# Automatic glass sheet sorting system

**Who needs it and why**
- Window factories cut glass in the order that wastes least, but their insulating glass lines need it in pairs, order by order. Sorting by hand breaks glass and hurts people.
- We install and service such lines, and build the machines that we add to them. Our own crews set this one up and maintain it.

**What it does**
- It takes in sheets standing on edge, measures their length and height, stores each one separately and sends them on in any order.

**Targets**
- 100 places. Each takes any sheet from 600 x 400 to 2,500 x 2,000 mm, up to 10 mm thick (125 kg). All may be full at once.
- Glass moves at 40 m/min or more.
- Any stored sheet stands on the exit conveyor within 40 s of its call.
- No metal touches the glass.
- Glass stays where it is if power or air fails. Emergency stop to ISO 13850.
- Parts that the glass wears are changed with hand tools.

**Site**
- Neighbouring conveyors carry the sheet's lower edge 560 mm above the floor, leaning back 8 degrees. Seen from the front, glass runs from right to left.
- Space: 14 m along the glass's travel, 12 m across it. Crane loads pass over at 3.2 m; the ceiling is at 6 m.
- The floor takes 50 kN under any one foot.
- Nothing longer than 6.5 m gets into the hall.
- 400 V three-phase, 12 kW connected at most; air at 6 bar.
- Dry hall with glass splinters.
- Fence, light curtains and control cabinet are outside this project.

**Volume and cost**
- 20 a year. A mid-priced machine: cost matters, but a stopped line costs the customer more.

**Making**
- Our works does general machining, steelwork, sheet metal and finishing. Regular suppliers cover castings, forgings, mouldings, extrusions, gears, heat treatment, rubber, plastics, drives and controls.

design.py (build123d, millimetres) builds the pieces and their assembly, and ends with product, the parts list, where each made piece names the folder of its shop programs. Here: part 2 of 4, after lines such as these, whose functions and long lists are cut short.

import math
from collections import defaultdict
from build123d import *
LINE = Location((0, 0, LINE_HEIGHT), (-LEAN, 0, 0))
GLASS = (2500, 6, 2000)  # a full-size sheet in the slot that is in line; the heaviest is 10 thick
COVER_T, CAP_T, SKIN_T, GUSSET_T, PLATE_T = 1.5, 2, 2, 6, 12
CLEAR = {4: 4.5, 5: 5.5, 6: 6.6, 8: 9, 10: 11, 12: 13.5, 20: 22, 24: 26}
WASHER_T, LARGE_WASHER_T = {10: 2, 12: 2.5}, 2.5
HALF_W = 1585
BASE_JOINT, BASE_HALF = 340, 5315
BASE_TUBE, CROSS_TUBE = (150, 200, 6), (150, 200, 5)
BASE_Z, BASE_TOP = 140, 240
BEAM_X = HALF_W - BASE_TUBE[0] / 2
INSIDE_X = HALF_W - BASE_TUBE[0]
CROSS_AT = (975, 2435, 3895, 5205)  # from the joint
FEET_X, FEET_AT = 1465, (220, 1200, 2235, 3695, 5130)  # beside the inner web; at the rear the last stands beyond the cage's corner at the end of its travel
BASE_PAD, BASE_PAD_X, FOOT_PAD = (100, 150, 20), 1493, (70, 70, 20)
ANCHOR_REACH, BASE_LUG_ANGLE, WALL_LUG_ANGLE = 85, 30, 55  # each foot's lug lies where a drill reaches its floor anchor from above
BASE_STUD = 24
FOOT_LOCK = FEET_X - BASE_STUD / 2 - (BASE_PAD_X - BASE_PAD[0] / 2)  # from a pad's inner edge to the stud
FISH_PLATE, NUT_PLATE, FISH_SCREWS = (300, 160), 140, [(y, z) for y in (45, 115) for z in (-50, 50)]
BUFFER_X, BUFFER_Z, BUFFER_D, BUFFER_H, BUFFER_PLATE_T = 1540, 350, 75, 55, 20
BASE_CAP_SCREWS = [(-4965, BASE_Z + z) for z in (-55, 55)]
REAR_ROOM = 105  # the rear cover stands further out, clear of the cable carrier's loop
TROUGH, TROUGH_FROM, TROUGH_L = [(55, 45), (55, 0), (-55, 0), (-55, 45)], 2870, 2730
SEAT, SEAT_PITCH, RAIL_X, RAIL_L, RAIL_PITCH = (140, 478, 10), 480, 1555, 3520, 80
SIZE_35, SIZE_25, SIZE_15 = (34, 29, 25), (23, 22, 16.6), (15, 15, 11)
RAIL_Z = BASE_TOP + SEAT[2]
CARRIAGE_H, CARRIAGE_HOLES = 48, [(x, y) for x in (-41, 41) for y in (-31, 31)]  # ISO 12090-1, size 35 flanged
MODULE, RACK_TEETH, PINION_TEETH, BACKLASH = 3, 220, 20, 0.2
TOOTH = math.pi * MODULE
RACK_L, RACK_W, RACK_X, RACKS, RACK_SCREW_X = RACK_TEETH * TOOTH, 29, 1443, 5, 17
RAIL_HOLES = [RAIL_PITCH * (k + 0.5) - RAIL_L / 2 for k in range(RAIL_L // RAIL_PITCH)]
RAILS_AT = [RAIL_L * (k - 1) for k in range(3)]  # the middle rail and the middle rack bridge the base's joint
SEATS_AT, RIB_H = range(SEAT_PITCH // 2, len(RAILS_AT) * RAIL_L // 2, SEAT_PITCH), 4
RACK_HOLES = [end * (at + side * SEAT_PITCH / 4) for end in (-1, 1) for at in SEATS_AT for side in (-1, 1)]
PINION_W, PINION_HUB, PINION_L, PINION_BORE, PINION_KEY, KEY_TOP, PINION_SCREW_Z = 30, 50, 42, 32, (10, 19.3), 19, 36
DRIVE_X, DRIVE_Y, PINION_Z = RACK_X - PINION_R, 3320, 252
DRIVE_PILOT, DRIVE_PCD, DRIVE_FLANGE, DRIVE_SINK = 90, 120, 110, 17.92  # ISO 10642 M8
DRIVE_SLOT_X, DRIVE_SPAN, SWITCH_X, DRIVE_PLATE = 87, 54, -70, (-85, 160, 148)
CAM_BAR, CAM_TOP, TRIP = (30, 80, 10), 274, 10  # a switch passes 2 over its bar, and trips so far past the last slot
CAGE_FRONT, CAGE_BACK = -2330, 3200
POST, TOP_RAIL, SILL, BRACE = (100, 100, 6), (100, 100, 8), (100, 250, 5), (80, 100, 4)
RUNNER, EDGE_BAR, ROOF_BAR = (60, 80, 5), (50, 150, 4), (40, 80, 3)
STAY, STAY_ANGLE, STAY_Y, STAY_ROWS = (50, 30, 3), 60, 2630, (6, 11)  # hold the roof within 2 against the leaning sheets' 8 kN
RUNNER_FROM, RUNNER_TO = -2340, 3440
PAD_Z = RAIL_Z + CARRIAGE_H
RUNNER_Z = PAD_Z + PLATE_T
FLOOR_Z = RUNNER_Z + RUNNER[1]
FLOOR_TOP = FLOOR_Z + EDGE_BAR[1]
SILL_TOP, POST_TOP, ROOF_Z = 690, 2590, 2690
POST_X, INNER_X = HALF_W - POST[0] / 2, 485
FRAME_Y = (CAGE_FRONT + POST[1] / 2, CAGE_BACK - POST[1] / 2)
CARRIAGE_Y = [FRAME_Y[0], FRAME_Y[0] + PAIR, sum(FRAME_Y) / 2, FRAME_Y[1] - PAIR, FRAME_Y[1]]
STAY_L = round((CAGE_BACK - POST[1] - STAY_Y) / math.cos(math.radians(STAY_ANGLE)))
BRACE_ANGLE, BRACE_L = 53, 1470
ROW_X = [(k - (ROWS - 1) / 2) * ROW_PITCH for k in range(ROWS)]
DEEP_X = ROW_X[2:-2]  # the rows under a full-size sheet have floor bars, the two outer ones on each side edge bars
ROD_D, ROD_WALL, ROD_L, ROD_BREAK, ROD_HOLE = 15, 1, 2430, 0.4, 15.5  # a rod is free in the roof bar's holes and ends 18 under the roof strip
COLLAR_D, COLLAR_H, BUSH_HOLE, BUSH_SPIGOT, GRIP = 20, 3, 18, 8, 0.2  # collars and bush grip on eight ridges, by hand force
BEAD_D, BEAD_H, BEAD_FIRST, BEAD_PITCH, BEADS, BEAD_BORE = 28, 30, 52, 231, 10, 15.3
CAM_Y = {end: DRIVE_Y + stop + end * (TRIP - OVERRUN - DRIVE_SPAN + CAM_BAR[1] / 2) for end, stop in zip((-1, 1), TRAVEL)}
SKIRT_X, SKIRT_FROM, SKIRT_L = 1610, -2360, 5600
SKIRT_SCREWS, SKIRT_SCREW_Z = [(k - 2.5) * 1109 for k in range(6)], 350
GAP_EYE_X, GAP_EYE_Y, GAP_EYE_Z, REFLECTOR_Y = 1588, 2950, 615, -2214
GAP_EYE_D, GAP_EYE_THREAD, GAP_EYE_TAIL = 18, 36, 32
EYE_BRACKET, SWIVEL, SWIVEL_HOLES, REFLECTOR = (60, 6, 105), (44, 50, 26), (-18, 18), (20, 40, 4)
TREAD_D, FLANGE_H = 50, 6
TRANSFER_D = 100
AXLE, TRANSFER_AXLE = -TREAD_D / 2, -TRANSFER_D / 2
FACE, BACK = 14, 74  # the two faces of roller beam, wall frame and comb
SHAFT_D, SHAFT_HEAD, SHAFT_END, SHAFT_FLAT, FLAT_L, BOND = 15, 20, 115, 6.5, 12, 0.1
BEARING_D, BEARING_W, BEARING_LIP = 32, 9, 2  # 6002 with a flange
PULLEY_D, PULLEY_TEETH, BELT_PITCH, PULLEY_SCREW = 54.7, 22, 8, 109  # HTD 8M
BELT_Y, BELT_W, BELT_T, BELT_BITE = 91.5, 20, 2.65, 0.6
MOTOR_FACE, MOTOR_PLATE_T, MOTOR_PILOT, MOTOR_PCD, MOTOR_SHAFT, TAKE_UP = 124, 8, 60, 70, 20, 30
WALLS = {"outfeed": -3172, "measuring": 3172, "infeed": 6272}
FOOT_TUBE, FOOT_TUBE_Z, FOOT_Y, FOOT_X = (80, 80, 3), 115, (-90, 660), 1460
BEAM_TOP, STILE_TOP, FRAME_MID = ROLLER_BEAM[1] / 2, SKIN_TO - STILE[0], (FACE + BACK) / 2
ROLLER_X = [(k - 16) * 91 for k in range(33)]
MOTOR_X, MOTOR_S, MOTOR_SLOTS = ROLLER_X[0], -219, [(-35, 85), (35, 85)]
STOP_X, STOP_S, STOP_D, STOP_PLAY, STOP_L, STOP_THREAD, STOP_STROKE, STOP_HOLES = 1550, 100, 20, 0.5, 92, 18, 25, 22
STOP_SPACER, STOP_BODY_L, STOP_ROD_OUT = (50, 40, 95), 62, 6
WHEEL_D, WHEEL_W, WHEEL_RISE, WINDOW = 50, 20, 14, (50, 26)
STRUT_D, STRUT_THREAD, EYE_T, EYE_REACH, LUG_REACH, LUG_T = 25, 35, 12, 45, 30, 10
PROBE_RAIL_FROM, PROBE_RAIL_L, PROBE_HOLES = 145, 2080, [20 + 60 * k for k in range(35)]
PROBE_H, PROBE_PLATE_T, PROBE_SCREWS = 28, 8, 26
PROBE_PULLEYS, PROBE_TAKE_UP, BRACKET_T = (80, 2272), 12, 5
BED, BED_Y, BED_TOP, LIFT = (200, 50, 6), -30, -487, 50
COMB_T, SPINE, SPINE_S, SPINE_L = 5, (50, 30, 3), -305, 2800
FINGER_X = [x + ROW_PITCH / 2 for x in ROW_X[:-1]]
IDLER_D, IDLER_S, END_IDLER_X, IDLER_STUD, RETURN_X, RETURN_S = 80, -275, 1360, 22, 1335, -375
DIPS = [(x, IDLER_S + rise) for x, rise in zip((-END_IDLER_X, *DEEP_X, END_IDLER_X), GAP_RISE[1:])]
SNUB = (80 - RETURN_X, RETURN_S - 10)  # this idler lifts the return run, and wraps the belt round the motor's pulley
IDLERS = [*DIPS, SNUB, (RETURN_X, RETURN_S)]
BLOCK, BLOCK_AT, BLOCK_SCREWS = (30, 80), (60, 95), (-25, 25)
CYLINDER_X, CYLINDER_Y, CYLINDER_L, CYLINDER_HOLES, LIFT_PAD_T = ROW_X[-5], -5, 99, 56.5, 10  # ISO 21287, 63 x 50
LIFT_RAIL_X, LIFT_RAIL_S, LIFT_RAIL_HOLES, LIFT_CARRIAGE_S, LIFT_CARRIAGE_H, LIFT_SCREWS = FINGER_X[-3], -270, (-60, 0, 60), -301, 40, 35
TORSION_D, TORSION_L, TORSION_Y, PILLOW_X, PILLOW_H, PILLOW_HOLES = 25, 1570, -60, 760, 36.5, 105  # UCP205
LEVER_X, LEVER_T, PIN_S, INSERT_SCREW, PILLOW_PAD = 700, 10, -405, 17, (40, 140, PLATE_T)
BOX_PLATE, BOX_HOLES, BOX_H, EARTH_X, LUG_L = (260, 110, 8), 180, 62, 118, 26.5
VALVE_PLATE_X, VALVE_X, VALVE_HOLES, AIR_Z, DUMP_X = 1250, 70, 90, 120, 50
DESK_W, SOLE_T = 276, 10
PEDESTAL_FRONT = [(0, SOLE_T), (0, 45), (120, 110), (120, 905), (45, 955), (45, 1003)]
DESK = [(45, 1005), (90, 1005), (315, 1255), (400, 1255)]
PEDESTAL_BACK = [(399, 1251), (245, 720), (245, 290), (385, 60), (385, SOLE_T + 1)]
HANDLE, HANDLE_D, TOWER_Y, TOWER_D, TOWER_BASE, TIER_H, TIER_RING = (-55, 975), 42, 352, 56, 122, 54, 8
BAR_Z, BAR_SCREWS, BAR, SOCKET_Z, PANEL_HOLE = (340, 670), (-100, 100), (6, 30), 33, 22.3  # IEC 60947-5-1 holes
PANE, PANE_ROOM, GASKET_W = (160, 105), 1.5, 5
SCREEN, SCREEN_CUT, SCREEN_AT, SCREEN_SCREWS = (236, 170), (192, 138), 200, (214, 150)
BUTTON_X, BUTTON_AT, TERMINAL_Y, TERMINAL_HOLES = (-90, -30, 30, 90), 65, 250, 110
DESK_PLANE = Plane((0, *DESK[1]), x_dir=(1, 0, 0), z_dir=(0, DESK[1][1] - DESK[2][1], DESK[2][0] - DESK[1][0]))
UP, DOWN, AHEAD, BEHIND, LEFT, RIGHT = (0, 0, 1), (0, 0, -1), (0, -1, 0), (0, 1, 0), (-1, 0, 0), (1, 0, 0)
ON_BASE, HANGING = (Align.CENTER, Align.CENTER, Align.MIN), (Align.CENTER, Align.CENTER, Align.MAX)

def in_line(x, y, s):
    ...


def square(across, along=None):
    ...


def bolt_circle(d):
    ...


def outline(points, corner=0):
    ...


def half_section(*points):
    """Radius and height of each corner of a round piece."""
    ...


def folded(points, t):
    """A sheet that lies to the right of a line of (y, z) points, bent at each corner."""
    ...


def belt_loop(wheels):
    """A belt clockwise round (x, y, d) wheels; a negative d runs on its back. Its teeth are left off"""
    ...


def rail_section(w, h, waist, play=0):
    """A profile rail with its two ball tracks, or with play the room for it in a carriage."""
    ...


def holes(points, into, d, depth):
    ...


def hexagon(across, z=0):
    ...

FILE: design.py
# ======== Pedestal
def make_pedestal_side():
    ear = [(15, 962), (HANDLE[0], HANDLE[1] - 26), (HANDLE[0] - 26, HANDLE[1] - 16), (HANDLE[0] - 26, HANDLE[1] + 16), (HANDLE[0], HANDLE[1] + 26)]
    with BuildPart() as p:
        with BuildSketch(Plane.YZ) as s:
            add(outline([(0, 0)] + PEDESTAL_FRONT[1:-1] + ear + DESK + PEDESTAL_BACK[1:-1] + [(PEDESTAL_BACK[-1][0], 0)]))
            fillet([v for v in s.vertices() if v.X < 0], 18)
            with Locations((225, 135)), GridLocations(0, 25, 1, 3):
                SlotOverall(110, 10, mode=Mode.SUBTRACT)
            with Locations(*[(335 - 7 * k, 1138 - 23 * k) for k in range(7)]):
                SlotOverall(50, 10, mode=Mode.SUBTRACT)
        extrude(amount=CAP_T / 2, both=True)
    return p.part


def make_pedestal_sole():
    with BuildPart() as p:
        Box(DESK_W, PEDESTAL_BACK[-1][0], SOLE_T, align=(Align.CENTER, Align.MIN, Align.MIN))
        with Locations((0, TERMINAL_Y)):
            with GridLocations(TERMINAL_HOLES, 0, 2, 1):
                Hole(6 / 2)
            with GridLocations(210, 160, 2, 2):  # for floor anchors
                Hole(CLEAR[12] / 2)
    return p.part


def make_pedestal_front():
    with BuildPart() as p:
        extrude(folded(PEDESTAL_FRONT, CAP_T), amount=DESK_W / 2, both=True)
    return p.part


def make_pedestal_desk():
    with BuildPart() as p:
        extrude(folded(DESK, CAP_T), amount=DESK_W / 2, both=True)
        with BuildSketch(DESK_PLANE):
            with Locations((0, SCREEN_AT)):
                Rectangle(*SCREEN_CUT)
                with GridLocations(*SCREEN_SCREWS, 2, 2):
                    Circle(CLEAR[4] / 2)
            with Locations(*[(x, BUTTON_AT) for x in BUTTON_X]):
                Circle(PANEL_HOLE / 2)
        extrude(amount=-CAP_T, mode=Mode.SUBTRACT)
        holes([(0, TOWER_Y, DESK[-1][1])], DOWN, PANEL_HOLE, CAP_T)
    return p.part


def make_pedestal_back():
    with BuildPart() as p:
        extrude(folded(PEDESTAL_BACK, CAP_T), amount=DESK_W / 2 - 1, both=True)
        holes([(x, PEDESTAL_BACK[1][0], z) for x in BAR_SCREWS for z in BAR_Z], AHEAD, CLEAR[6], CAP_T)
        holes([(0, PEDESTAL_BACK[-1][0], SOCKET_Z)], AHEAD, PANEL_HOLE, CAP_T)
    return p.part


def make_pedestal_bar():
    with BuildPart() as p:
        Box(DESK_W, *BAR)
        holes([(x, 0, 0) for x in BAR_SCREWS], AHEAD, 6, BAR[0])
    return p.part


def make_handle():
    with BuildPart() as p:
        with BuildSketch(Plane.YZ):
            Circle(HANDLE_D / 2)
            Circle(HANDLE_D / 2 - CAP_T, mode=Mode.SUBTRACT)
        extrude(amount=DESK_W / 2, both=True)
    return p.part


# ======== Bought parts
def cap_screw(d, length):
    head, key = {4: (7, 3), 5: (8.5, 4), 6: (10, 5), 8: (13, 6), 10: (16, 8), 12: (18, 10)}[d]
    with BuildPart() as p:
        Cylinder(d / 2, length, align=HANGING)
        Cylinder(head / 2, d, align=ON_BASE)
        extrude(hexagon(key, d), amount=-0.55 * d, mode=Mode.SUBTRACT)
    return p.part


def button_screw(d, length):
    head, high, key = {5: (9.5, 2.75, 3), 6: (10.5, 3.3, 4)}[d]
    with BuildPart() as p:
        revolve(half_section((0, -length), (d / 2, -length), (d / 2, 0), (head / 2, 0), (head / 2, 0.3 * high), (0.24 * head, high), (0, high)), Axis.Z)
        extrude(hexagon(key, high), amount=-0.6 * high, mode=Mode.SUBTRACT)
    return p.part


def set_screw(d, length):
    with BuildPart() as p:
        Cylinder(d / 2, length, align=HANGING)
        extrude(hexagon(d / 2), amount=-0.45 * d, mode=Mode.SUBTRACT)
    return p.part


def nut(d, across, high, collar=0):
    with BuildPart() as p:
        extrude(hexagon(across), amount=high)
        if collar:
            Cylinder(0.47 * across, high + collar, align=ON_BASE)
        Hole(d / 2)
    return p.part


def washer(bore, d, t):
    with BuildPart() as p:
        Cylinder(d / 2, t, align=ON_BASE)
        Hole(bore / 2)
    return p.part


def make_countersunk_screw():
    with BuildPart() as p:
        revolve(half_section((0, -25), (4, -25), (4, 4 - DRIVE_SINK / 2), (DRIVE_SINK / 2, 0), (0, 0)), Axis.Z)
        extrude(hexagon(5), amount=-3, mode=Mode.SUBTRACT)
    return p.part


def make_earth_lug():
    with BuildPart() as p:
        Cylinder(6, 1, align=ON_BASE)
        Box(14, 5, 1, align=(Align.MIN, Align.CENTER, Align.MIN))
        with Locations(Location((LUG_L, 0, 3.4), (0, 90, 0))):
            Cylinder(3.3, 15, align=HANGING)
        Hole(6.4 / 2)
    return p.part


def profile_rail(section, start, end, spots, screw, head, sink):
    with BuildPart() as p:
        extrude(Pos(0, end) * rail_section(*section), amount=end - start)
        with Locations(*[(0, y, section[1]) for y in spots]):
            CounterBoreHole(CLEAR[screw] / 2, head / 2, sink)
    return p.part


def carriage(section, width, length, block, gap, high, spots, screw, deep):
    with BuildPart() as p:
        with Locations((0, 0, gap)):
            Box(2 * section[0], length, high - gap - 2, align=ON_BASE)  # end caps with seals and scrapers
            Box(min(width, 2.3 * section[0]), block, high - gap, align=ON_BASE)
        with Locations((0, 0, high)):
            Box(width, block, deep, align=HANGING)
        extrude(rail_section(*section, 0.03), amount=length, both=True, mode=Mode.SUBTRACT)
        holes([(x, y, high) for x, y in spots], DOWN, screw, deep)
    return p.part


def make_travel_rail():
    return profile_rail(SIZE_35, -RAIL_L / 2, RAIL_L / 2, RAIL_HOLES, 8, 14, 12)


def make_travel_carriage():
    return carriage(SIZE_35, 100, 138.2, 105.8, 7.5, CARRIAGE_H, CARRIAGE_HOLES, 10, 18)


def make_lift_rail():
    return profile_rail(SIZE_25, -80, 80, LIFT_RAIL_HOLES, 6, 11, 9)


def make_lift_carriage():
    return carriage(SIZE_25, 48, 84, 58, 5.5, LIFT_CARRIAGE_H, square(LIFT_SCREWS), 6, 9)


def make_probe_rail():
    return profile_rail(SIZE_15, 0, PROBE_RAIL_L, PROBE_HOLES, 4, 7.5, 5.3)


def make_probe_carriage():
    return carriage(SIZE_15, 34, 61.4, 39.4, 4.3, PROBE_H, square(PROBE_SCREWS), 4, 5)


def make_rack():
    flank, half = math.tan(math.radians(20)), RACKS * RACK_L / 2
    edge = [(1.25 * MODULE, -half)]
    for k in range(RACKS * RACK_TEETH):
        y = (k + 0.5) * TOOTH - half
        edge += [(x, y + side * (TOOTH / 4 + x * flank)) for x, side in ((1.25 * MODULE, -1), (-MODULE, -1), (-MODULE, 1), (1.25 * MODULE, 1))]
    with BuildPart() as p:  # a matched set of five lengths, butted end to end and drawn as one
        extrude(outline(edge + [(1.25 * MODULE, half), (RACK_W - MODULE, half), (RACK_W - MODULE, -half)]), amount=RACK_W)
        with Locations(*[(RACK_SCREW_X, y, RACK_W) for y in RACK_HOLES]):
            CounterBoreHole(CLEAR[8] / 2, 7, 12)
    return p.part


def servo(pilot, shaft, gear, gear_l, frame, motor_l, pcd, screw, flange=0):
    """Planetary gearbox, servo motor and encoder cap, standing on the output flange."""
    with BuildPart() as p:
        Cylinder(pilot / 2 - 0.02, 3, align=HANGING)
        Cylinder(gear / 2, gear_l, align=ON_BASE)
        if flange:
            Box(flange, flange, 20, align=ON_BASE)
        with BuildSketch(Plane.XY.offset(gear_l)) as s:
            Rectangle(frame, frame)
            chamfer(s.vertices(), frame / 10)
        extrude(amount=motor_l)
        with Locations((0, 0, gear_l + motor_l)):
            Cylinder(0.42 * frame, 30, align=ON_BASE)
        with Locations(*[Location((0, 0, gear_l + motor_l + z), (90, 0, 0)) for z in (-25, 15)]):  # power and encoder plugs
            Cylinder(11, frame / 2 + 22, align=ON_BASE)
        holes([(0, 0, 0)], UP, shaft + 0.06, 30.05)
        holes([(x, y, 0) for x, y in bolt_circle(pcd)], UP, screw, 16)
    return p.part


TRAVEL_SERVO, CONVEYOR_SERVO, PROBE_SERVO = (115, 120, 130, 215), (94, 70, 80, 150), (94, 60, 60, 125)


def make_travel_servo():
    return servo(DRIVE_PILOT, PINION_BORE, *TRAVEL_SERVO, DRIVE_PCD, 8, DRIVE_FLANGE)


def make_conveyor_servo():
    return servo(MOTOR_PILOT, MOTOR_SHAFT, *CONVEYOR_SERVO, MOTOR_PCD, 6)


def make_probe_servo():
    return servo(MOTOR_PILOT, MOTOR_SHAFT, *PROBE_SERVO, MOTOR_PCD, 6)


def make_gearmotor():
    motor = Plane((50, -40, 58), z_dir=RIGHT, x_dir=BEHIND)
    with BuildPart() as p:
        Cylinder(MOTOR_PILOT / 2 - 0.02, 3, align=HANGING)
        extrude(outline([(-50, -72), (50, -72), (50, 50), (-50, 50)], 10), amount=92)  # worm housing
        with Locations(motor):
            Cylinder(30, 22, align=ON_BASE)
        with Locations(motor.offset(22)):
            Cylinder(62, 165, align=ON_BASE)
        with Locations(motor.offset(187)):  # fan cowl and encoder
            Cylinder(68, 75, align=ON_BASE)
        with Locations((140, -40, 110)):  # terminal box
            Box(80, 80, 50, align=ON_BASE)
        holes([(0, 0, 0)], UP, MOTOR_SHAFT + 0.06, 30.05)
        holes([(x, y, 0) for x, y in bolt_circle(MOTOR_PCD)], UP, 6, 16)
    return p.part


def output_shaft(d, length, key, top):
    """With its DIN 6885 key."""
    with BuildPart() as p:
        with Locations((0, 0, -length)):
            Cylinder(d / 2 - 0.005, length + 30, align=ON_BASE)
        chamfer(p.edges().sort_by(Axis.Z)[0], 1)
        with Locations((0, 0, 3 - length)):
            Box(top, key - 0.02, length - 10, align=(Align.MIN, Align.CENTER, Align.MIN))
    return p.part


def make_travel_servo_shaft():
    return output_shaft(PINION_BORE, PAD_Z - PINION_Z, PINION_KEY[0], KEY_TOP)


def make_motor_shaft():
    return output_shaft(MOTOR_SHAFT, 40, 6, 12.5)


def toothed_rim(middle):
    with BuildPart() as p:
        with BuildSketch(Plane.XY.offset(middle)):
            Circle(PULLEY_D / 2)
            with PolarLocations(PULLEY_D / 2, PULLEY_TEETH):
                Trapezoid(7, 6.8, 75, rotation=90, mode=Mode.SUBTRACT)
        extrude(amount=BELT_W / 2 + 1, both=True)
        with Locations(*[(0, 0, middle + side * (BELT_W / 2 + 1.75)) for side in (-1, 1)]):
            Cylinder(30, 1.5)
    return p.part


def pulley(bore, keyed):
    with BuildPart() as p:
        add(toothed_rim(BELT_Y))
        with Locations((0, 0, BACK + BEARING_LIP)):
            Cylinder(bore / 2 + 2.7, 4, align=ON_BASE)
        with Locations((0, 0, PULLEY_SCREW)):
            Cylinder(18, 10)
        Hole(bore / 2 + 0.015, MOTOR_FACE)
        if keyed:
            Box(12.8, 6, MOTOR_FACE, align=(Align.MIN, Align.CENTER, Align.MIN), mode=Mode.SUBTRACT)
        holes([(18, 0, PULLEY_SCREW)], LEFT, 5, 12)
    return p.part


def make_roller_pulley():
    return pulley(SHAFT_D, False)


def make_motor_pulley():
    return pulley(MOTOR_SHAFT, True)


def make_bearing_outer_ring():
    with BuildPart() as p:
        Cylinder(BEARING_D / 2, BEARING_W - BEARING_LIP, align=HANGING)
        Cylinder(BEARING_D / 2 + 1.5, BEARING_LIP, align=ON_BASE)
        Hole(20.5 / 2)
    return p.part


def make_bearing_inner_ring():
    with BuildPart() as p:
        with Locations((0, 0, BEARING_LIP)):
            Cylinder(20.4 / 2, BEARING_W, align=HANGING)
        Hole(SHAFT_D / 2)
    return p.part


def belt(wheels):
    with BuildPart() as p:
        extrude(Plane.XZ * belt_loop(wheels), amount=BELT_W / 2, both=True)
    return p.part


def make_wall_belt():
    return belt([(x, s, PULLEY_D - 2 * BELT_BITE) for x, s in ((MOTOR_X, MOTOR_S), (ROLLER_X[0], AXLE), (ROLLER_X[-1], AXLE))])


def make_transfer_belt():
    wheels = [(-RETURN_X, RETURN_S, PULLEY_D)]
    for x, dip in zip(FINGER_X, DIPS):
        wheels += [(x, TRANSFER_AXLE, PULLEY_D), (*dip, -IDLER_D)]
    return belt(wheels + [(FINGER_X[-1], TRANSFER_AXLE, PULLEY_D), (RETURN_X, RETURN_S, PULLEY_D), (*SNUB, -IDLER_D)])


def make_probe_belt():
    return belt([(PULLEY_D / 2, s, PULLEY_D) for s in PROBE_PULLEYS])


def make_idler_stud():
    with BuildPart() as p:  # the sealed bearing between stud and wheel is left undrawn
        Cylinder(6, IDLER_STUD, align=HANGING)
        Cylinder(11, BELT_Y - BACK + BELT_W / 2, align=ON_BASE)
        extrude(hexagon(8, BELT_Y - BACK + BELT_W / 2), amount=-6, mode=Mode.SUBTRACT)
    return p.part


def make_belt_idler():
    with BuildPart() as p:
        with Locations((0, 0, BELT_Y - BACK)):
            Cylinder(IDLER_D / 2, BELT_W + 4)
        Hole(22.1 / 2)
    return p.part


def make_toothed_idler():
    with BuildPart() as p:
        add(toothed_rim(BELT_Y - BACK))
        Hole(22.1 / 2)
    return p.part


def make_backing_wheel_axle():
    """It comes out upward behind the skin, and the wheel then slides out backward."""
    top = WHEEL_RISE + WHEEL_W / 2 + 6
    with BuildPart() as p:  # screw, spacer and the bearing's inner ring are drawn as one
        Cylinder(3, 8, align=HANGING)
        Cylinder(5, top, align=ON_BASE)
        extrude(hexagon(5, top), amount=-3.3, mode=Mode.SUBTRACT)
    return p.part


def make_backing_wheel():
    with BuildPart() as p:
        with Locations((0, 0, WHEEL_RISE)):
            Cylinder(WHEEL_D / 2, WHEEL_W)
        Hole(10.1 / 2)
    return p.part


def divider_ring(d, bore, sides=8):
    """As there are 18,180 rollers and as many collars, their rounds are drawn with flats"""
    with BuildSketch() as s:
        RegularPolygon(d / 2, sides)
        RegularPolygon(bore / 2, 8, major_radius=False, mode=Mode.SUBTRACT)
    return s.sketch


def make_divider_rollers():
    """Ten rollers turn freely on a rod. Each rests on a push-on collar, the lowest at the top of a bush that plugs into the floor bar."""
    seats = [BEAD_FIRST - BEAD_H / 2 + k * BEAD_PITCH for k in range(BEADS)]
    with BuildPart() as p:  # the set is drawn as one piece, though only collars and bush grip
        extrude(Pos(0, 0, -BUSH_SPIGOT) * divider_ring(BUSH_HOLE + GRIP, BEAD_BORE), amount=BUSH_SPIGOT + seats[0])
        for z in seats:
            extrude(Pos(0, 0, z) * divider_ring(BEAD_D, BEAD_BORE, 12), amount=BEAD_H)
            extrude(Pos(0, 0, z) * divider_ring(COLLAR_D, ROD_D - GRIP), amount=-COLLAR_H)
    return p.part


def anchor_plate(d):
    """A foot's sole, with a lug for one M12 floor anchor"""
    with BuildSketch() as s:
        Circle(d / 2)
        with Locations((ANCHOR_REACH / 2, 0)):
            SlotCenterToCenter(ANCHOR_REACH, 40)
        with Locations((ANCHOR_REACH, 0)):
            Circle(CLEAR[12] / 2, mode=Mode.SUBTRACT)
    return s.sketch


def make_base_foot():
    with BuildPart() as p:
        extrude(anchor_plate(80), amount=8)
        extrude(hexagon(30), amount=15)
        Cylinder(BASE_STUD / 2, 75, align=ON_BASE)
    return p.part


def make_wall_foot():
    with BuildPart() as p:
        extrude(anchor_plate(100), amount=6)
        revolve(half_section((0, 6), (48, 6), (16, 24), (10, 24), (10, 180), (0, 180)), Axis.Z)
        extrude(hexagon(24, 24), amount=8)
    return p.part


def make_buffer():
    with BuildPart() as p:
        Cylinder(BUFFER_D / 2, BUFFER_H, align=ON_BASE)
        fillet(p.edges().sort_by(Axis.Z)[-1], 4)
        Cylinder(6, 18, align=HANGING)
    return p.part


def cylinder_body(across, length, rod, spots, screw):
    with BuildPart() as p:
        with BuildSketch():
            RectangleRounded(across, across, across / 10)
            with Locations(*square(spots)):
                Circle(CLEAR[screw] / 2, mode=Mode.SUBTRACT)
        extrude(amount=length)
        holes([(0, 0, length)], DOWN, rod + 0.06, length - 8)
        with Locations(*[Location((0, across / 2, z), (-90, 0, 0)) for z in (9, length - 9)]):  # flow control fittings
            Cylinder(6, 16, align=ON_BASE)
    return p.part


def make_lift_cylinder():
    return cylinder_body(75.5, CYLINDER_L, 16, CYLINDER_HOLES, 6)


def make_lift_cylinder_rod():
    with BuildPart() as p:
        Cylinder(8, CYLINDER_L, align=HANGING)
        holes([(0, 0, 0)], DOWN, 10, 16)
    return p.part


def make_stop_cylinder():
    return cylinder_body(35.5, STOP_BODY_L, 10, STOP_HOLES, 4)


def make_stop_cylinder_rod():
    with BuildPart() as p:
        Cylinder(5, 60, align=HANGING)
        Cylinder(4, 16, align=ON_BASE)
    return p.part


def make_eye_bolt():
    with BuildPart() as p:
        Cylinder(5, 70, align=ON_BASE)
        Cylinder(10, EYE_T, rotation=(0, 90, 0))
        holes([(0, 0, 0)], RIGHT, 10.1, EYE_T)
    return p.part


def make_pillow_block():
    with BuildPart() as p:
        with Locations((0, 0, -PILLOW_H)):
            Box(38, 140, 15, align=ON_BASE)
        Cylinder(34.5, 27, rotation=(0, 90, 0))
        holes([(0, 0, 0)], RIGHT, 33.8, 20)
        with GridLocations(0, PILLOW_HOLES, 1, 2):
            Hole(CLEAR[10] / 2)
    return p.part


def make_pillow_block_insert():
    with BuildPart() as p:
        with Locations((4, 0, 0)):
            Cylinder(33.7 / 2, 36, rotation=(0, 90, 0))
        holes([(0, 0, 0)], RIGHT, TORSION_D + 0.02, 25)
        holes([(INSERT_SCREW, 0, TORSION_D / 2)], DOWN, 6, 6)
    return p.part


def make_shoulder_screw():
    with BuildPart() as p:
        revolve(half_section((0, -16), (5, -16), (5, 0), (6, 0), (6, 12), (9, 12), (9, 21), (0, 21)), Axis.Z)
        extrude(hexagon(6, 21), amount=-5, mode=Mode.SUBTRACT)
    return p.part


def make_valve_set():
    with BuildPart() as p:
        Box(104, 60, 29, align=ON_BASE)
        with Locations((0, 0, 29)), GridLocations(30, 0, 2, 1):
            Box(22, 90, 32, align=ON_BASE)
        with GridLocations(VALVE_HOLES, 0, 2, 1):
            Hole(CLEAR[5] / 2)
    return p.part


def make_air_service_unit():
    with BuildPart() as p:
        Box(50, VALVE_HOLES + 16, 4, align=ON_BASE)  # its foot bracket
        with Locations((0, -22, 0)):
            Box(50, 4, AIR_Z + 20, align=ON_BASE)
        with Locations((0, 0, AIR_Z)):
            Box(70, 40, 40)
            Cylinder(18, 90, align=HANGING)  # filter bowl
            Cylinder(15, 55, align=ON_BASE)  # regulator knob
            Cylinder(19, 34, rotation=(-90, 0, 0), align=ON_BASE)  # gauge
            with Locations((DUMP_X, 0, 15)):  # solenoid dump valve, its coil on top
                Box(30, 40, 70)
            with Locations((15, 0)):
                Cylinder(7, 130, rotation=(0, 90, 0))  # coupling plug and outlet
        with GridLocations(0, VALVE_HOLES, 1, 2):
            Hole(CLEAR[5] / 2)
    return p.part


def make_barrel_sensor():
    with BuildPart() as p:
        revolve(half_section((0, -22), (6, -22), (6, 24), (4, 24), (4, 32), (0, 32)), Axis.Z)
        extrude(hexagon(17), amount=4)
    return p.part


def make_gap_eye():
    with BuildPart() as p:
        revolve(half_section((0, -GAP_EYE_THREAD), (GAP_EYE_D / 2, -GAP_EYE_THREAD), (GAP_EYE_D / 2, 24), (4, 24), (4, GAP_EYE_TAIL), (0, GAP_EYE_TAIL)), Axis.Z)
        extrude(hexagon(24), amount=4)
    return p.part


def make_swivel_clamp():
    with BuildPart() as p:  # its two shells and the threaded ball that they lock are drawn as one
        Box(*SWIVEL, align=HANGING)
        Hole(GAP_EYE_D / 2)
        holes([(0, y, -SWIVEL[2] / 2) for y in SWIVEL_HOLES], RIGHT, CLEAR[5], SWIVEL[0])
    return p.part


def make_reflector():
    with BuildPart() as p:
        Box(*REFLECTOR, align=ON_BASE)
    return p.part


def make_terminal_box():
    with BuildPart() as p:
        with BuildSketch():
            RectangleRounded(160, 100, 6)
        extrude(amount=BOX_H)
        Box(BOX_HOLES + 20, 24, 4, align=ON_BASE)
        with GridLocations(BOX_HOLES, 0, 2, 1):
            Hole(CLEAR[6] / 2)
        with Locations(*[Location((0, y, z), (0, 90, 0)) for y in (-30, 30) for z in (22, 50)]):  # cable glands
            Cylinder(10, 200)
        with Locations(Location((0, 0, 35), (-90, 0, 0))):  # keyed multipole socket
            Cylinder(22, 75, align=ON_BASE)
    return p.part


def make_touch_panel():
    with BuildPart() as p:
        with BuildSketch():
            RectangleRounded(*SCREEN, 5)
        extrude(amount=9)
        Box(SCREEN_CUT[0] - 2, SCREEN_CUT[1] - 2, 32, align=HANGING)
        with Locations((0, 0, 9)):
            Box(PANE[0] + 2 * PANE_ROOM, PANE[1] + 2 * PANE_ROOM, 2, align=HANGING, mode=Mode.SUBTRACT)
        holes([(x, y, 0) for x, y in square(*SCREEN_SCREWS)], UP, 4, 7)
    return p.part


def make_touch_glass():
    with BuildPart() as p:
        with Locations((0, 0, 9)):
            Box(*PANE, 1, align=HANGING)
    return p.part


def make_touch_gasket():
    with BuildPart() as p:
        with BuildSketch(Plane.XY.offset(7)):
            Rectangle(*PANE)
            Rectangle(PANE[0] - 2 * GASKET_W, PANE[1] - 2 * GASKET_W, mode=Mode.SUBTRACT)
        extrude(amount=1)
    return p.part


def panel_device(*head):
    """A head on an M22 neck, with its contacts behind."""
    with BuildPart() as p:
        revolve(half_section((0, -16), (11, -16), (11, 0), *head), Axis.Z)
        Box(14, 14, 47, align=HANGING)
    return p.part


def make_push_button():
    return panel_device((14.75, 0), (14.75, 11), (11.5, 11), (11.5, 14), (0, 14))


def make_emergency_stop():
    return panel_device((14.75, 0), (14.75, 11), (10, 11), (10, 20), (26, 20), (26, 31), (18, 39), (0, 39))


def make_pedestal_socket():
    return panel_device((14, 0), (14, 4), (11, 4), (11, 18), (0, 18))


def make_tower_base():
    return panel_device((TOWER_D / 2, 0), (TOWER_D / 2, TOWER_BASE), (0, TOWER_BASE))


def make_tower_tier():
    with BuildPart() as p:
        Cylinder(TOWER_D / 2, TIER_H, align=ON_BASE)
    return p.part


def make_tower_ring():
    with BuildPart() as p:
        Cylinder(TOWER_D / 2, TIER_RING, align=ON_BASE)
    return p.part


def make_terminal_strip():
    with BuildPart() as p:
        Box(TERMINAL_HOLES + 16, 35, 4, align=ON_BASE)
        Box(90, 45, 42, align=ON_BASE)
        with GridLocations(TERMINAL_HOLES, 0, 2, 1):
            Hole(CLEAR[6] / 2)
    return p.part


def make_glass_sheet():
    with BuildPart() as p:
        Box(*GLASS, align=(Align.CENTER, Align.MAX, Align.MIN))
    return p.part


# ======== Layout: where each copy stands, what it is joined to, and when it goes in
PLACES, BODIES = defaultdict(list), defaultdict(list, frame=[])
JOINS, JOINTS, COUPLES, DRIVES, LOOPS, CABLES = [], [], [], [], [], []
SIDES = {-1: Rot(0, 0, 180), 1: Rot(0, 0, 0)}  # a right-hand piece turned round serves on the left
ALONG_Y, AXLE_TURN = Rot(0, 0, 90), Rot(-90, 0, 0)
POWER, SIGNAL, SENSOR, EARTH, HOSE = (10, "orange plastic"), (7, "green plastic"), (5, "black plastic"), (4, "#a8b820 plastic"), (6, "blue plastic")


def facing(at, z_dir, x_dir=None):
    return Plane(at, x_dir=x_dir, z_dir=z_dir).location


def way_in(place, way=UP):
    return [round(v, 5) + 0.0 for v in (place * Pos(way)).position - place.position]


LEAN_UP, LEAN_FRONT, LEAN_BACK = (way_in(LINE, way) for way in (UP, AHEAD, BEHIND))


def copies(piece, places, body):
    names = [f"{piece}-{len(PLACES[piece]) + k + 1}" for k in range(len(places))]
    PLACES[piece] += places
    BODIES[body] += names
    return names


def join(how, these, those):
    """Each of these to each of those."""
    JOINS.extend([a, b, how] for a in these for b in those)


def join_pairs(how, these, those):
    JOINS.extend([a, b, how] for a, b in zip(these, those))


def joint(name, kind, on, place, way=UP, **more):
    JOINTS.append({"name": name, "type": kind, "on": on, "moves": name, "at": list(place.position), "axis": way_in(place, way), **more})


def cable(kind, body, place, *points, ends_on=None, after=3):
    """A lead that starts on one body and, after so many points, may end on another."""
    spots = [(place * Pos(p)).position for p in points]
    through = [[body, list(p), list((b - a).normalized())] for a, p, b in zip(spots[:1] + spots, spots, spots[1:] + spots[-1:])]
    for stop in through[after:]:
        stop[0] = ends_on or body
    CABLES.append({"d": kind[0], "finish": kind[1], "through": through})


class Bench:
    """The steps that build one group of pieces, in the group's own coordinates."""

    def __init__(self, name, place=Location(), body="frame"):
        self.name, self.place, self.body, self.steps = name, place, body, []

    def put(self, names, way, travel):
        self.steps.append({"put": names, "from": way, "travel": travel} if self.steps else {"put": names})

    def fit(self, piece, places, way=None, travel=60, body=None):
        """Copies of one piece; without a way, each comes along its own axis, as a screw does."""
        places = [self.place * p for p in places]
        names, lots = copies(piece, places, body or self.body), defaultdict(list)
        for name, p in zip(names, places):
            lots[tuple(way_in(self.place, way) if way else way_in(p))].append(name)
        for along, lot in lots.items():
            self.put(lot, list(along), travel)
        return names

    def weld(self, piece, places, way, to, travel=60):
        names = self.fit(piece, places, way, travel)
        join("weld", names, to)
        return names

    def bolt(self, d, length, places, travel=60):
        """Cap screws on washers."""
        self.fit(f"Washer M{d}", places, travel=20)
        self.fit(f"Screw M{d}x{length}", [p * Pos(0, 0, WASHER_T[d]) for p in places], travel=travel)

    def unit(self, parts, way, travel=60):
        """The parts (piece, place, body) of one bought unit."""
        names = [copies(piece, [self.place * p], body)[0] for piece, p, body in parts]
        self.put(names, way_in(self.place, way), travel)
        return names

    def further(self, *moves):
        """The last step's way in begins further out, by these moves."""
        step = self.steps[-1]
        step["path"] = [list(Vector(step.pop("from")) * step.pop("travel")), *moves]

    def idlers(self, name, piece, places):
        """Bought idlers that run free on their own studs. Gives each one's joint and copy."""
        found = []
        for k, place in enumerate(places):
            body = f"{name} {k + 1}"
            found.append((body, self.unit([(piece + " stud", place, self.body), (piece, place, body)], way_in(place))[1]))
            joint(body, "hinge", self.body, self.place * place * Pos(0, 0, BELT_Y - BACK))
        return found

    def wind(self, piece, place):
        names = copies(piece, [self.place * place], self.body)
        self.steps.append({"put": names, "in_place": "wound"})
        return names[0]

    def aside(self, name, place=Location(), body=None):
        return Bench(name, self.place * place, body or self.body)

    def take(self, other, way, travel):
        self.steps += [{"group": other.name, "steps": other.steps}, {"put": ["@" + other.name], "from": way_in(self.place, way), "travel": travel}]


def fit_cover(bench, piece, cap, half, screws, place=Location()):
    """A folded cover with a cap welded to each end, screwed on through the caps."""
    aside = bench.aside(f"{piece} {len(PLACES[piece]) + 1}".lower(), place)
    sheet = aside.fit(piece, [Location()])
    for side in SIDES:
        aside.weld(cap, [Pos(side * (half + CAP_T / 2))], (side, 0, 0), sheet)
    bench.take(aside, way_in(place, AHEAD), 350)
    bench.fit("Button screw M6x12", [place * facing((side * (half + CAP_T), y, z), (side, 0, 0)) for side in SIDES for y, z in screws], travel=14)


def fit_box(bench, place):
    top = place * Pos(0, 0, BOX_PLATE[2])
    bench.fit("Terminal box", [top])
    bench.fit("Screw M6x10", [top * Pos(side * BOX_HOLES / 2, 0, 4) for side in SIDES])
    bench.fit("Earth lug", [top * Pos(EARTH_X)])  # on a bare spot, under a screw of its own
    bench.fit("Screw M6x8", [top * Pos(EARTH_X, 0, 1)])
    cable(EARTH, bench.body, bench.place * top, (EARTH_X + LUG_L, 0, 3.4), (165, 0, 6), (178, 0, 22), (160, 0, 36), (80, 0, 36))


def gland(box, side, row, level):
    """The last two points of a cable that enters a terminal box."""
    return [(box * Pos(side * x, row * 30, BOX_PLATE[2] + (22, 50)[level])).position for x in (200, 100)]


def fit_rollers(bench, name, piece, spots, s, front, back):
    """A row of rollers, each on its own shaft in two bearings. Gives each roller's joint and pulley.
    Tyre, shaft and front bearing are joined on the bench; they slip in by hand, and are tapped out again once the pulley is loosened."""
    lots, found, row = defaultdict(list), [], bench.aside(name + " rollers")
    for k, x in enumerate(spots):
        body, axle = f"{name} roller {k + 1}", bench.place * LINE * Pos(x, 0, s) * AXLE_TURN
        for lot, part in (("shafts", "Roller shaft"), ("tyres", piece), ("pulleys", "Roller pulley")):
            lots[lot] += copies(part, [axle], body)
        for lot, seat in (("front", facing((0, 0, FACE), DOWN)), ("back", Pos(0, 0, BACK))):
            lots[lot] += copies("Bearing outer ring", [axle * seat], bench.body) + copies("Bearing inner ring", [axle * seat], body)
        lots["screws"] += copies("Set screw M5x6, thread lock", [axle * facing((SHAFT_FLAT + 6, 0, PULLEY_SCREW), RIGHT)], body)
        joint(body, "hinge", bench.body, axle * Pos(0, 0, FRAME_MID))
        found.append((body, lots["pulleys"][-1]))
    join_pairs("press", lots["front"][1::2], lots["shafts"])
    join_pairs("glue", lots["tyres"], lots["shafts"])
    join_pairs("glue", lots["back"][1::2], lots["shafts"])  # a low-strength retainer keeps the three sliding rings from creeping, and sets with no preload
    for lot, housing in (("front", front), ("back", back)):
        join("glue", lots[lot][::2], housing)
    for lot, way, travel in (("shafts", LEAN_FRONT, 0), ("front", LEAN_BACK, 110), ("tyres", LEAN_FRONT, 40)):
        row.put(lots[lot], way, travel)
    bench.take(row, LEAN_FRONT, 120)
    for lot, way, travel in (("back", LEAN_BACK, 55), ("pulleys", LEAN_BACK, 45), ("screws", RIGHT, 15)):
        bench.put(lots[lot], list(way), travel)
    return found


def fit_motor(bench, piece, body, axle, way, *further):
    """A geared motor on its plate, with its keyed pulley. Gives its two parts and the pulley."""
    face = axle * Pos(0, 0, MOTOR_FACE)
    parts = bench.unit([(piece, face, bench.body), (piece + " shaft", face, body)], way, 45)
    bench.further(*further)
    bench.fit("Screw M6x20", [face * facing((x, y, -MOTOR_PLATE_T), DOWN) for x, y in bolt_circle(MOTOR_PCD)], travel=25)
    wheel = bench.fit("Motor pulley", [axle], [-v for v in way], 40, body)
    bench.fit("Set screw M5x6, thread lock", [axle * facing((12.5 + 6, 0, PULLEY_SCREW), RIGHT)], travel=15, body=body)
    joint(body, "hinge", bench.body, bench.place * face)
    return parts, wheel[0]

def fit_belt_drive(bench, name, pieces, axle, slots, rollers, rated, *further, idlers=(), tread=TREAD_D):
    """A geared motor on a plate that slides on two screws, and its belt to a row of rollers; idlers run on the belt's back."""
    (plate, gearmotor, loop), face, drive = pieces, axle * Pos(0, 0, MOTOR_FACE), bench.aside(name + " drive")
    drive.fit(plate, [face])
    motor, wheel = fit_motor(drive, gearmotor, name, axle, LEAN_BACK)
    bench.take(drive, LEAN_BACK, 80)
    bench.further(*further)
    bench.bolt(10, 20, [face * Pos(spot) for spot in slots])
    band = bench.wind(loop, LINE * Pos(0, BELT_Y))
    DRIVES.append({"joint": name, "by": motor, "rated": rated, "peak": 2 * rated, "speed": 1720 * TREAD_D / tread})  # 45 m/min at the tread
    COUPLES.extend({"follows": body, "drive": name, "between": [follower, wheel], "belt": band} for body, follower in rollers)
    COUPLES.extend({"follows": body, "drive": name, "between": [follower, wheel], "belt": band, "crossed": True} for body, follower in idlers)


TRANSFER_BOX, CARRIER_BOX = Pos(-900, BASE_JOINT - CROSS_AT[0], BASE_TOP), Pos(0, BASE_JOINT + CROSS_AT[1], BASE_TOP)
CAGE_BOX, WALL_BOX = Pos(0, CAGE_BACK + BOX_PLATE[1] / 2, FLOOR_TOP), Pos(-900, FOOT_Y[1], FOOT_TUBE_Z + FOOT_TUBE[1] / 2)
VALVE_PLATE = Pos(VALVE_PLATE_X, FOOT_Y[1], WALL_BOX.position.Z)
VALVES = VALVE_PLATE * Pos(VALVE_X, 0, BOX_PLATE[2])


def valve_port(k):
    """The first two points of a hose that leaves one of the manifold's six ports."""
    return [(Pos(WALLS["outfeed"]) * VALVES * Pos(14 * (k - 2.5), y, 15)).position for y in (-30, -100)]


def lay_base(line):
    for end, name in ((-1, "front"), (1, "rear")):
        half, beams = line.aside(name + " base half"), {}
        turns = {side: Rot(90 - 90 * end, 0, 0) * Rot(0, 90 - 90 * side, 0) for side in SIDES}
        members = half.fit("Cross member", [Pos(0, BASE_JOINT + end * y, BASE_Z) for y in CROSS_AT], UP)
        for k, piece in enumerate(("Centre tie", "Centre tie", "End tie")):
            half.weld(piece, [Pos(0, BASE_JOINT + end * sum(CROSS_AT[k:k + 2]) / 2, BASE_Z) * ALONG_Y], UP, members[k:k + 2], 220)
        for side in SIDES:
            x = side * BEAM_X
            beams[side] = beam = half.weld("Side beam", [Pos(x, BASE_JOINT, BASE_Z) * turns[side]], (side, 0, 0), members)
            half.weld("Rail seat", [Pos(x, BASE_JOINT + end * y, RAIL_Z) * SIDES[side] for y in SEATS_AT], UP, beam)
            half.weld("Buffer plate", [Pos(x, BASE_JOINT + end * (BASE_HALF + BUFFER_PLATE_T / 2), BASE_Z) * SIDES[side]], (0, end, 0), beam)
            half.weld("Nut plate", [Pos(side * (INSIDE_X + BASE_TUBE[2] + PLATE_T / 2), BASE_JOINT, BASE_Z) * turns[side]], (0, -end, 0), beam, 170)
            half.weld("Base pad", [Pos(side * BASE_PAD_X, BASE_JOINT + end * y, BASE_TOP - BASE_TUBE[1]) * SIDES[side] for y in FEET_AT], DOWN, beam)
            if end > 0:
                cam = half.weld("Switch cam", [Pos(side * INSIDE_X, CAM_Y[side]) * SIDES[side]], (-side, 0, 0), beam)
                half.weld("Cam bar", [Pos(side * (DRIVE_X + SWITCH_X), CAM_Y[side], CAM_TOP)], UP, cam)
        if end < 0:
            bed = half.weld("Lift bed", [LINE * Pos(0, 0, BED_TOP)], UP, beams[-1] + beams[1], 250)
            half.weld("Guide bracket", [LINE * Pos(side * LIFT_RAIL_X, FACE - LIFT_CARRIAGE_H) for side in SIDES], LEAN_UP, bed)
            half.weld("Pillow pad", [LINE * Pos(side * PILLOW_X, TORSION_Y, BED_TOP) for side in SIDES], LEAN_UP, bed)
            half.weld("Box plate", [TRANSFER_BOX], UP, members[:1])
        else:
            half.weld("Box plate", [CARRIER_BOX], UP, members[1:2])
            half.weld("Cable trough", [Pos(0, TROUGH_FROM + TROUGH_L / 2, BASE_TOP) * ALONG_Y], UP, members[2:])
        for side in SIDES:
            feet = [Pos(side * FEET_X, BASE_JOINT + end * y) * SIDES[-side] for y in FEET_AT]
            half.fit("Base foot", [foot * Rot(0, 0, math.copysign(BASE_LUG_ANGLE, end * foot.position.X)) for foot in feet], DOWN)
            half.fit("Foot lock screw", [foot * facing((BASE_STUD / 2 + FOOT_LOCK, 0, BASE_TOP - BASE_TUBE[1] - BASE_PAD[2] / 2), RIGHT) for foot in feet], travel=120)
            half.further((0, 0, -60))
        line.take(half, UP, 400)
    for side in SIDES:
        line.fit("Fish plate", [Pos(side * (INSIDE_X - PLATE_T / 2), BASE_JOINT, BASE_Z)], (-side, 0, 0))
        line.fit("Screw M12x30", [facing((side * (INSIDE_X - PLATE_T), BASE_JOINT + end * y, BASE_Z + z), (-side, 0, 0)) for y, z in FISH_SCREWS for end in SIDES])
    line.fit("Rack", [Pos(side * RACK_X, BASE_JOINT, RAIL_Z) * turn for side, turn in SIDES.items()])
    line.fit("Screw M8x25", [Pos(side * (RACK_X + RACK_SCREW_X), BASE_JOINT + y, RAIL_Z + RACK_W - 12) for side in SIDES for y in RACK_HOLES])
    for k, a in enumerate(RAILS_AT):
        guide, blocks, riding = line.aside(f"travel guides {k + 1}"), [], [y for y in CARRIAGE_Y if abs(y - BASE_JOINT - a) < RAIL_L / 2]
        guide.fit("Travel rail", [Pos(side * RAIL_X, BASE_JOINT + a, RAIL_Z) for side in SIDES])
        for y in riding[::-1]:
            blocks += guide.fit("Travel carriage", [Pos(side * RAIL_X, y, RAIL_Z) for side in SIDES], AHEAD, y - BASE_JOINT - a + RAIL_L / 2 + 80, "travel")
        line.take(guide, UP, 100)
        for covered in (False, True):
            spots = [BASE_JOINT + a + y for y in RAIL_HOLES if any(abs(BASE_JOINT + a + y - at) < 90 for at in riding) == covered]
            line.fit("Screw M8x25", [Pos(side * RAIL_X, y, RAIL_Z + SIZE_35[1] - 12) for side in SIDES for y in spots])
        line.steps[-1]["aside"] = {block: [0, 400, 0] for block in blocks}  # the carriages are run off the last holes
    line.fit("Buffer", [facing((side * BUFFER_X, BASE_JOINT + end * BASE_HALF, BUFFER_Z), (0, -end, 0)) for end in SIDES for side in SIDES])
    for cap, turn, room in (("Rear cover cap", SIDES[-1], REAR_ROOM), ("Base cover cap", SIDES[1], 0)):
        fit_cover(line, "Base cover", cap, HALF_W, [(y + room, z) for y, z in BASE_CAP_SCREWS], Pos(0, BASE_JOINT) * turn * Pos(0, -BASE_JOINT - room))
    for box in (TRANSFER_BOX, CARRIER_BOX):
        fit_box(line, box)


def lay_transfer(line):
    under, pivot = SPINE_S - SPINE[1] / 2, Pos(0, TORSION_Y, BED_TOP + PLATE_T + PILLOW_H)
    for level, side in enumerate(SIDES):
        at = side * CYLINDER_X
        foot = LINE * Pos(at, CYLINDER_Y) * Rot(0, 0, -90 * side)  # the ports face outward, clear of the belt
        parts = line.unit([("Lift cylinder", foot * Pos(0, 0, BED_TOP), "frame"), ("Lift cylinder rod", foot * Pos(0, 0, under - LIFT_PAD_T), "lift")], LEAN_UP)
        line.fit("Screw M6x110", [foot * Pos(x, y, BED_TOP + CYLINDER_L) for x, y in square(CYLINDER_HOLES)], travel=120)
        for k, s in enumerate((BED_TOP + 9, BED_TOP + CYLINDER_L - 9)):  # the hoses pass under the side beam on the floor, and under the lowered belt on the bed
            port, out = 2 * level + k, at + side * (100 + 30 * k)
            lane = 290 + 15 * port
            rise = [(out, 130, BED_TOP - 22), (out, 70, BED_TOP + 5), (out, 25, BED_TOP + 9 + 16 * k), (out - side * 20, CYLINDER_Y, s - 8 * k), (at + side * 54, CYLINDER_Y, s)]
            cable(HOSE, "frame", Location(), *valve_port(port), valve_port(port)[1] + (0, lane - 480, -130), (-1760, lane, 10), (-BEAM_X, lane, 10),
                  (out - 200, lane, 10), (out - 10, lane - 110, 10), *[in_line(*p) for p in rise])
        cable(SENSOR, "frame", Location(), *[in_line(at, y, BED_TOP + 75) for y in (-43, -140)], (-480 + 300 * level, -420, 250),
              (-570, -570, 272 + 28 * level), *gland(TRANSFER_BOX, 1, 1, level))  # from its position switches
    # Both cylinders, 1870 N each at 6 bar, work as one through the torsion shaft, and their brake is the pilot check valves
    DRIVES.append({"joint": "lift", "by": parts, "rated": 2 * 1870, "peak": 2 * 1870, "speed": 100, "brake": True})

    rocker = line.aside("torsion shaft", LINE * pivot, "leveller")
    rise = math.degrees(math.atan2(PIN_S - pivot.position.Z, FRAME_MID - TORSION_Y))
    shaft = rocker.fit("Torsion shaft", [Location()])
    for side in SIDES:
        rocker.weld("Lever", [Pos(side * LEVER_X) * Rot(rise, 0, 0)], (side, 0, 0), shaft, 120)
    for side, turn in SIDES.items():
        seat = Pos(side * PILLOW_X) * turn
        rocker.unit([("Pillow block", seat, "frame"), ("Pillow block insert", seat, "leveller")], (side, 0, 0))
        rocker.fit("Set screw M6x8, thread lock", [seat * Pos(INSERT_SCREW, 0, TORSION_D / 2 + 8)])
    line.take(rocker, LEAN_UP, 300)
    line.fit("Screw M10x25", [LINE * Pos(x, TORSION_Y + y, BED_TOP + PLATE_T + 15) for x, y in square(2 * PILLOW_X, PILLOW_HOLES)])

    comb = line.aside("transfer comb", body="lift")
    spine = comb.fit("Comb spine", [LINE * Pos(0, FRAME_MID, SPINE_S)])
    comb.weld("Hanger", [LINE * Pos(side * (LEVER_X + LEVER_T + 1), FRAME_MID, PIN_S) for side in SIDES], DOWN, spine)
    plates = [comb.weld("Comb", [LINE * Pos(0, y)], way, spine) for y, way in ((FACE, LEAN_FRONT), (BACK - COMB_T, LEAN_BACK))]
    comb.weld("Lift pad", [LINE * Pos(side * CYLINDER_X, 0, under) for side in SIDES], DOWN, spine)
    block = LINE * Pos(BLOCK_AT[0] - RETURN_X, MOTOR_FACE - MOTOR_PLATE_T, RETURN_S + BLOCK_AT[1]) * AXLE_TURN
    comb.weld("Motor block", [block], LEAN_BACK, plates[1])
    rollers, studs = fit_rollers(comb, "transfer", "Transfer roller", FINGER_X, TRANSFER_AXLE, *plates), [LINE * Pos(x, BACK, s) * AXLE_TURN for x, s in IDLERS]
    idlers = comb.idlers("belt idler", "Belt idler", studs[:-1])
    rollers += comb.idlers("return idler", "Toothed idler", studs[-1:])
    for lot, reach in ((DIPS, 300), (IDLERS[len(DIPS):], -80)):  # the nuts go in between the plates, from above or below the spine
        comb.fit("Lock nut M12", [LINE * facing((x, BACK - COMB_T, s), AHEAD) for x, s in lot], travel=20)
        comb.further(list(Vector(LEAN_UP) * reach))
    fit_belt_drive(comb, "transfer", ("Transfer motor plate", "Conveyor servo", "Transfer belt"), LINE * Pos(-RETURN_X, 0, RETURN_S) * AXLE_TURN,
                   [(BLOCK_AT[0], y - BLOCK_AT[1]) for y in BLOCK_SCREWS], rollers, 22, idlers=idlers, tread=TRANSFER_D)
    guides = [LINE * facing((side * LIFT_RAIL_X, FACE, 0), AHEAD, RIGHT) for side in SIDES]
    comb.fit("Lift rail", [g * Pos(0, LIFT_RAIL_S) for g in guides])
    comb.fit("Screw M6x25", [g * Pos(0, LIFT_RAIL_S + s, SIZE_25[1] - 9) for g in guides for s in LIFT_RAIL_HOLES])
    for side, g in zip(SIDES, guides):
        comb.fit("Lock nut M6", [g * facing((0, LIFT_RAIL_S + s, -COMB_T), DOWN) for s in LIFT_RAIL_HOLES], travel=15)
        comb.further((side * 420, 0, 0))
    line.fit("Lift carriage", [g * Pos(0, LIFT_CARRIAGE_S) for g in guides], LEAN_BACK)
    line.fit("Screw M6x20", [g * Pos(x, LIFT_CARRIAGE_S + s, LIFT_CARRIAGE_H + PLATE_T) for g in guides for x, s in square(LIFT_SCREWS)])
    line.take(comb, LEAN_UP, 400)
    for piece, s in (("Large washer", under), ("Screw M10x25, thread lock", under + LARGE_WASHER_T)):
        line.fit(piece, [LINE * Pos(side * CYLINDER_X, CYLINDER_Y, s) for side in SIDES], travel=400, body="lift")
    for side in SIDES:
        line.fit("Shoulder screw", [LINE * facing((side * (LEVER_X + LEVER_T / 2 + 1), FRAME_MID, PIN_S), (-side, 0, 0))], body="lift")
        line.further((0, 250, -35), (0, 0, 600))
    joint("lift", "slide", "frame", LINE * Pos(LIFT_RAIL_X, 0, LIFT_CARRIAGE_S), range=[-LIFT, 0], after={"sheet": WALLS["outfeed"]})
    joint("leveller", "hinge", "frame", LINE * pivot, RIGHT, range=[-27, 0])
    LOOPS.append({"between": ["leveller", "lift"], "type": "slot", "at": list(in_line(LEVER_X, FRAME_MID, PIN_S)), "axis": RIGHT, "along": way_in(LINE * Rot(rise, 0, 0), BEHIND)})
    for kind, y, level in ((POWER, 319, 1), (SIGNAL, 359, 0)):  # a loop for the stroke, then along the floor under the bed
        x = -1130 - 30 * level
        cable(kind, "lift", Location(), in_line(-RETURN_X, y, RETURN_S + 62), in_line(40 - RETURN_X, y, RETURN_S + 110), (x - 30, 215, 130), (x, 110, 22), (x, 0, 7), (x, -200, 12),
              (x - 20, -380, 130), (x - 50, -520, 260), *gland(TRANSFER_BOX, -1, 1, level), ends_on="frame", after=2)


def lay_cage_frame(line):
    cage = line.aside("cage frame", body="travel")
    runners = dict(zip(SIDES, cage.fit("Runner", [Pos(side * RAIL_X, (RUNNER_FROM + RUNNER_TO) / 2, RUNNER_Z + RUNNER[1] / 2) * ALONG_Y for side in SIDES], UP)))
    for side, turn in SIDES.items():
        runner = [runners[side]]
        cage.weld("Carriage pad", [Pos(side * RAIL_X, y, PAD_Z) for y in CARRIAGE_Y], DOWN, runner)
        cage.weld("Drive seat", [Pos(side * (DRIVE_X + DRIVE_SLOT_X), DRIVE_Y, PAD_Z) * turn], DOWN, runner)
        cage.weld("Skirt boss", [facing((side * HALF_W, SKIRT_FROM + SKIRT_L / 2 + y, SKIRT_SCREW_Z), (side, 0, 0)) for y in SKIRT_SCREWS], None, runner)
        for end, y in zip(SIDES, (RUNNER_FROM, RUNNER_TO)):
            cage.weld("Runner cap", [Pos(side * RAIL_X, y + end * GUSSET_T / 2, RUNNER_Z + RUNNER[1] / 2)], (0, end, 0), runner)
    sills, posts = cage.fit("Sill", [Pos(0, y, SILL_TOP - SILL[1] / 2) for y in FRAME_Y], UP), {}
    for side, turn in SIDES.items():
        posts[side] = cage.weld("Corner post", [Pos(side * POST_X, y, FLOOR_Z) * turn for y in FRAME_Y], (side, 0, 0), [runners[side]], 120)
        join_pairs("weld", posts[side], sills)
    left, right = (cage.weld("Edge bar", [Pos(side * ROW_X[-1], 0, FLOOR_TOP)], UP, posts[side] + [runners[side]], 2300) for side in SIDES)
    middle, noses = (cage.weld(piece, [Pos(x, 0, FLOOR_TOP) for x in DEEP_X], UP, [sill], 400) for piece, sill in zip(("Floor bar", "Floor bar nose"), sills[::-1]))
    join_pairs("weld", noses, middle)  # a full butt weld
    second = cage.weld("Edge bar", [Pos(side * ROW_X[-2], 0, FLOOR_TOP) for side in SIDES], UP, sills, 400)
    bars, fronts = (left + second[:1] + inner + second[1:] + right for inner in (middle, noses))
    for k, (end, y) in enumerate(zip(SIDES, FRAME_Y)):
        face, sill = y + end * (POST[1] + GUSSET_T) / 2, [sills[k]]
        inner = dict(zip(SIDES, cage.weld("Inner post", [Pos(side * INNER_X, y, (SILL_TOP + POST_TOP) / 2) * Rot(0, 90, 0) for side in SIDES], UP, sill)))
        rail = cage.weld("Top rail", [Pos(0, y, (POST_TOP + ROOF_Z) / 2)], UP, [*inner.values(), posts[-1][k], posts[1][k]])
        for side, turn in SIDES.items():
            corner = Pos(side * (INNER_X + POST[0] / 2), y, SILL_TOP) * turn
            middle = Vector(BRACE_L / 2, 0, 0).rotate(Axis.Y, -BRACE_ANGLE)
            brace = cage.weld("Brace", [corner * Pos(middle) * Rot(0, BRACE_ANGLE - 90, 0)], (0, end, 0), [inner[side]] + sill, 120)
            cage.weld("Brace gusset", [Pos(side * INNER_X, face) * turn], (0, end, 0), [inner[side]] + brace)
            cage.weld("Corner gusset", [Pos(side * HALF_W, face, SILL_TOP) * turn], (0, end, 0), [posts[side][k]] + sill + brace)
            if end > 0:
                cage.weld("Corner gusset", [Pos(side * HALF_W, face, POST_TOP) * turn * Rot(180, 0, 0)], BEHIND, [posts[side][k]] + rail)
                cage.weld("Roof gusset", [Pos(side * (HALF_W + GUSSET_T / 2), CAGE_BACK, ROOF_Z) * ALONG_Y], (side, 0, 0), [posts[side][k]] + rail)
                row = STAY_ROWS[side > 0]
                rake = Pos(ROW_X[row], STAY_Y, FLOOR_TOP) * Rot(0, 0, -90) * Rot(0, STAY_ANGLE - 90, 0)
                cage.weld("Stay", [rake * Pos(0, 0, STAY_L / 2)], (-side, 0, 0), [bars[row], inner[side]], 100)
    cage.weld("Box plate", [CAGE_BOX], BEHIND, sills[1:])
    (w, t, h), brackets = EYE_BRACKET, {}
    for side, bar in zip(SIDES, (left, right)):
        cage.weld("Eye bracket", [Pos(side * (GAP_EYE_X - (SWIVEL[0] + t) / 2), GAP_EYE_Y - SWIVEL[2] / 2, FLOOR_TOP) * ALONG_Y], UP, bar)
        brackets[side] = cage.weld("Eye bracket", [Pos(side * (GAP_EYE_X + (REFLECTOR[0] - w) / 2), REFLECTOR_Y - t / 2, FLOOR_TOP)], UP, bar)
    line.take(cage, UP, 400)
    return bars, fronts, brackets
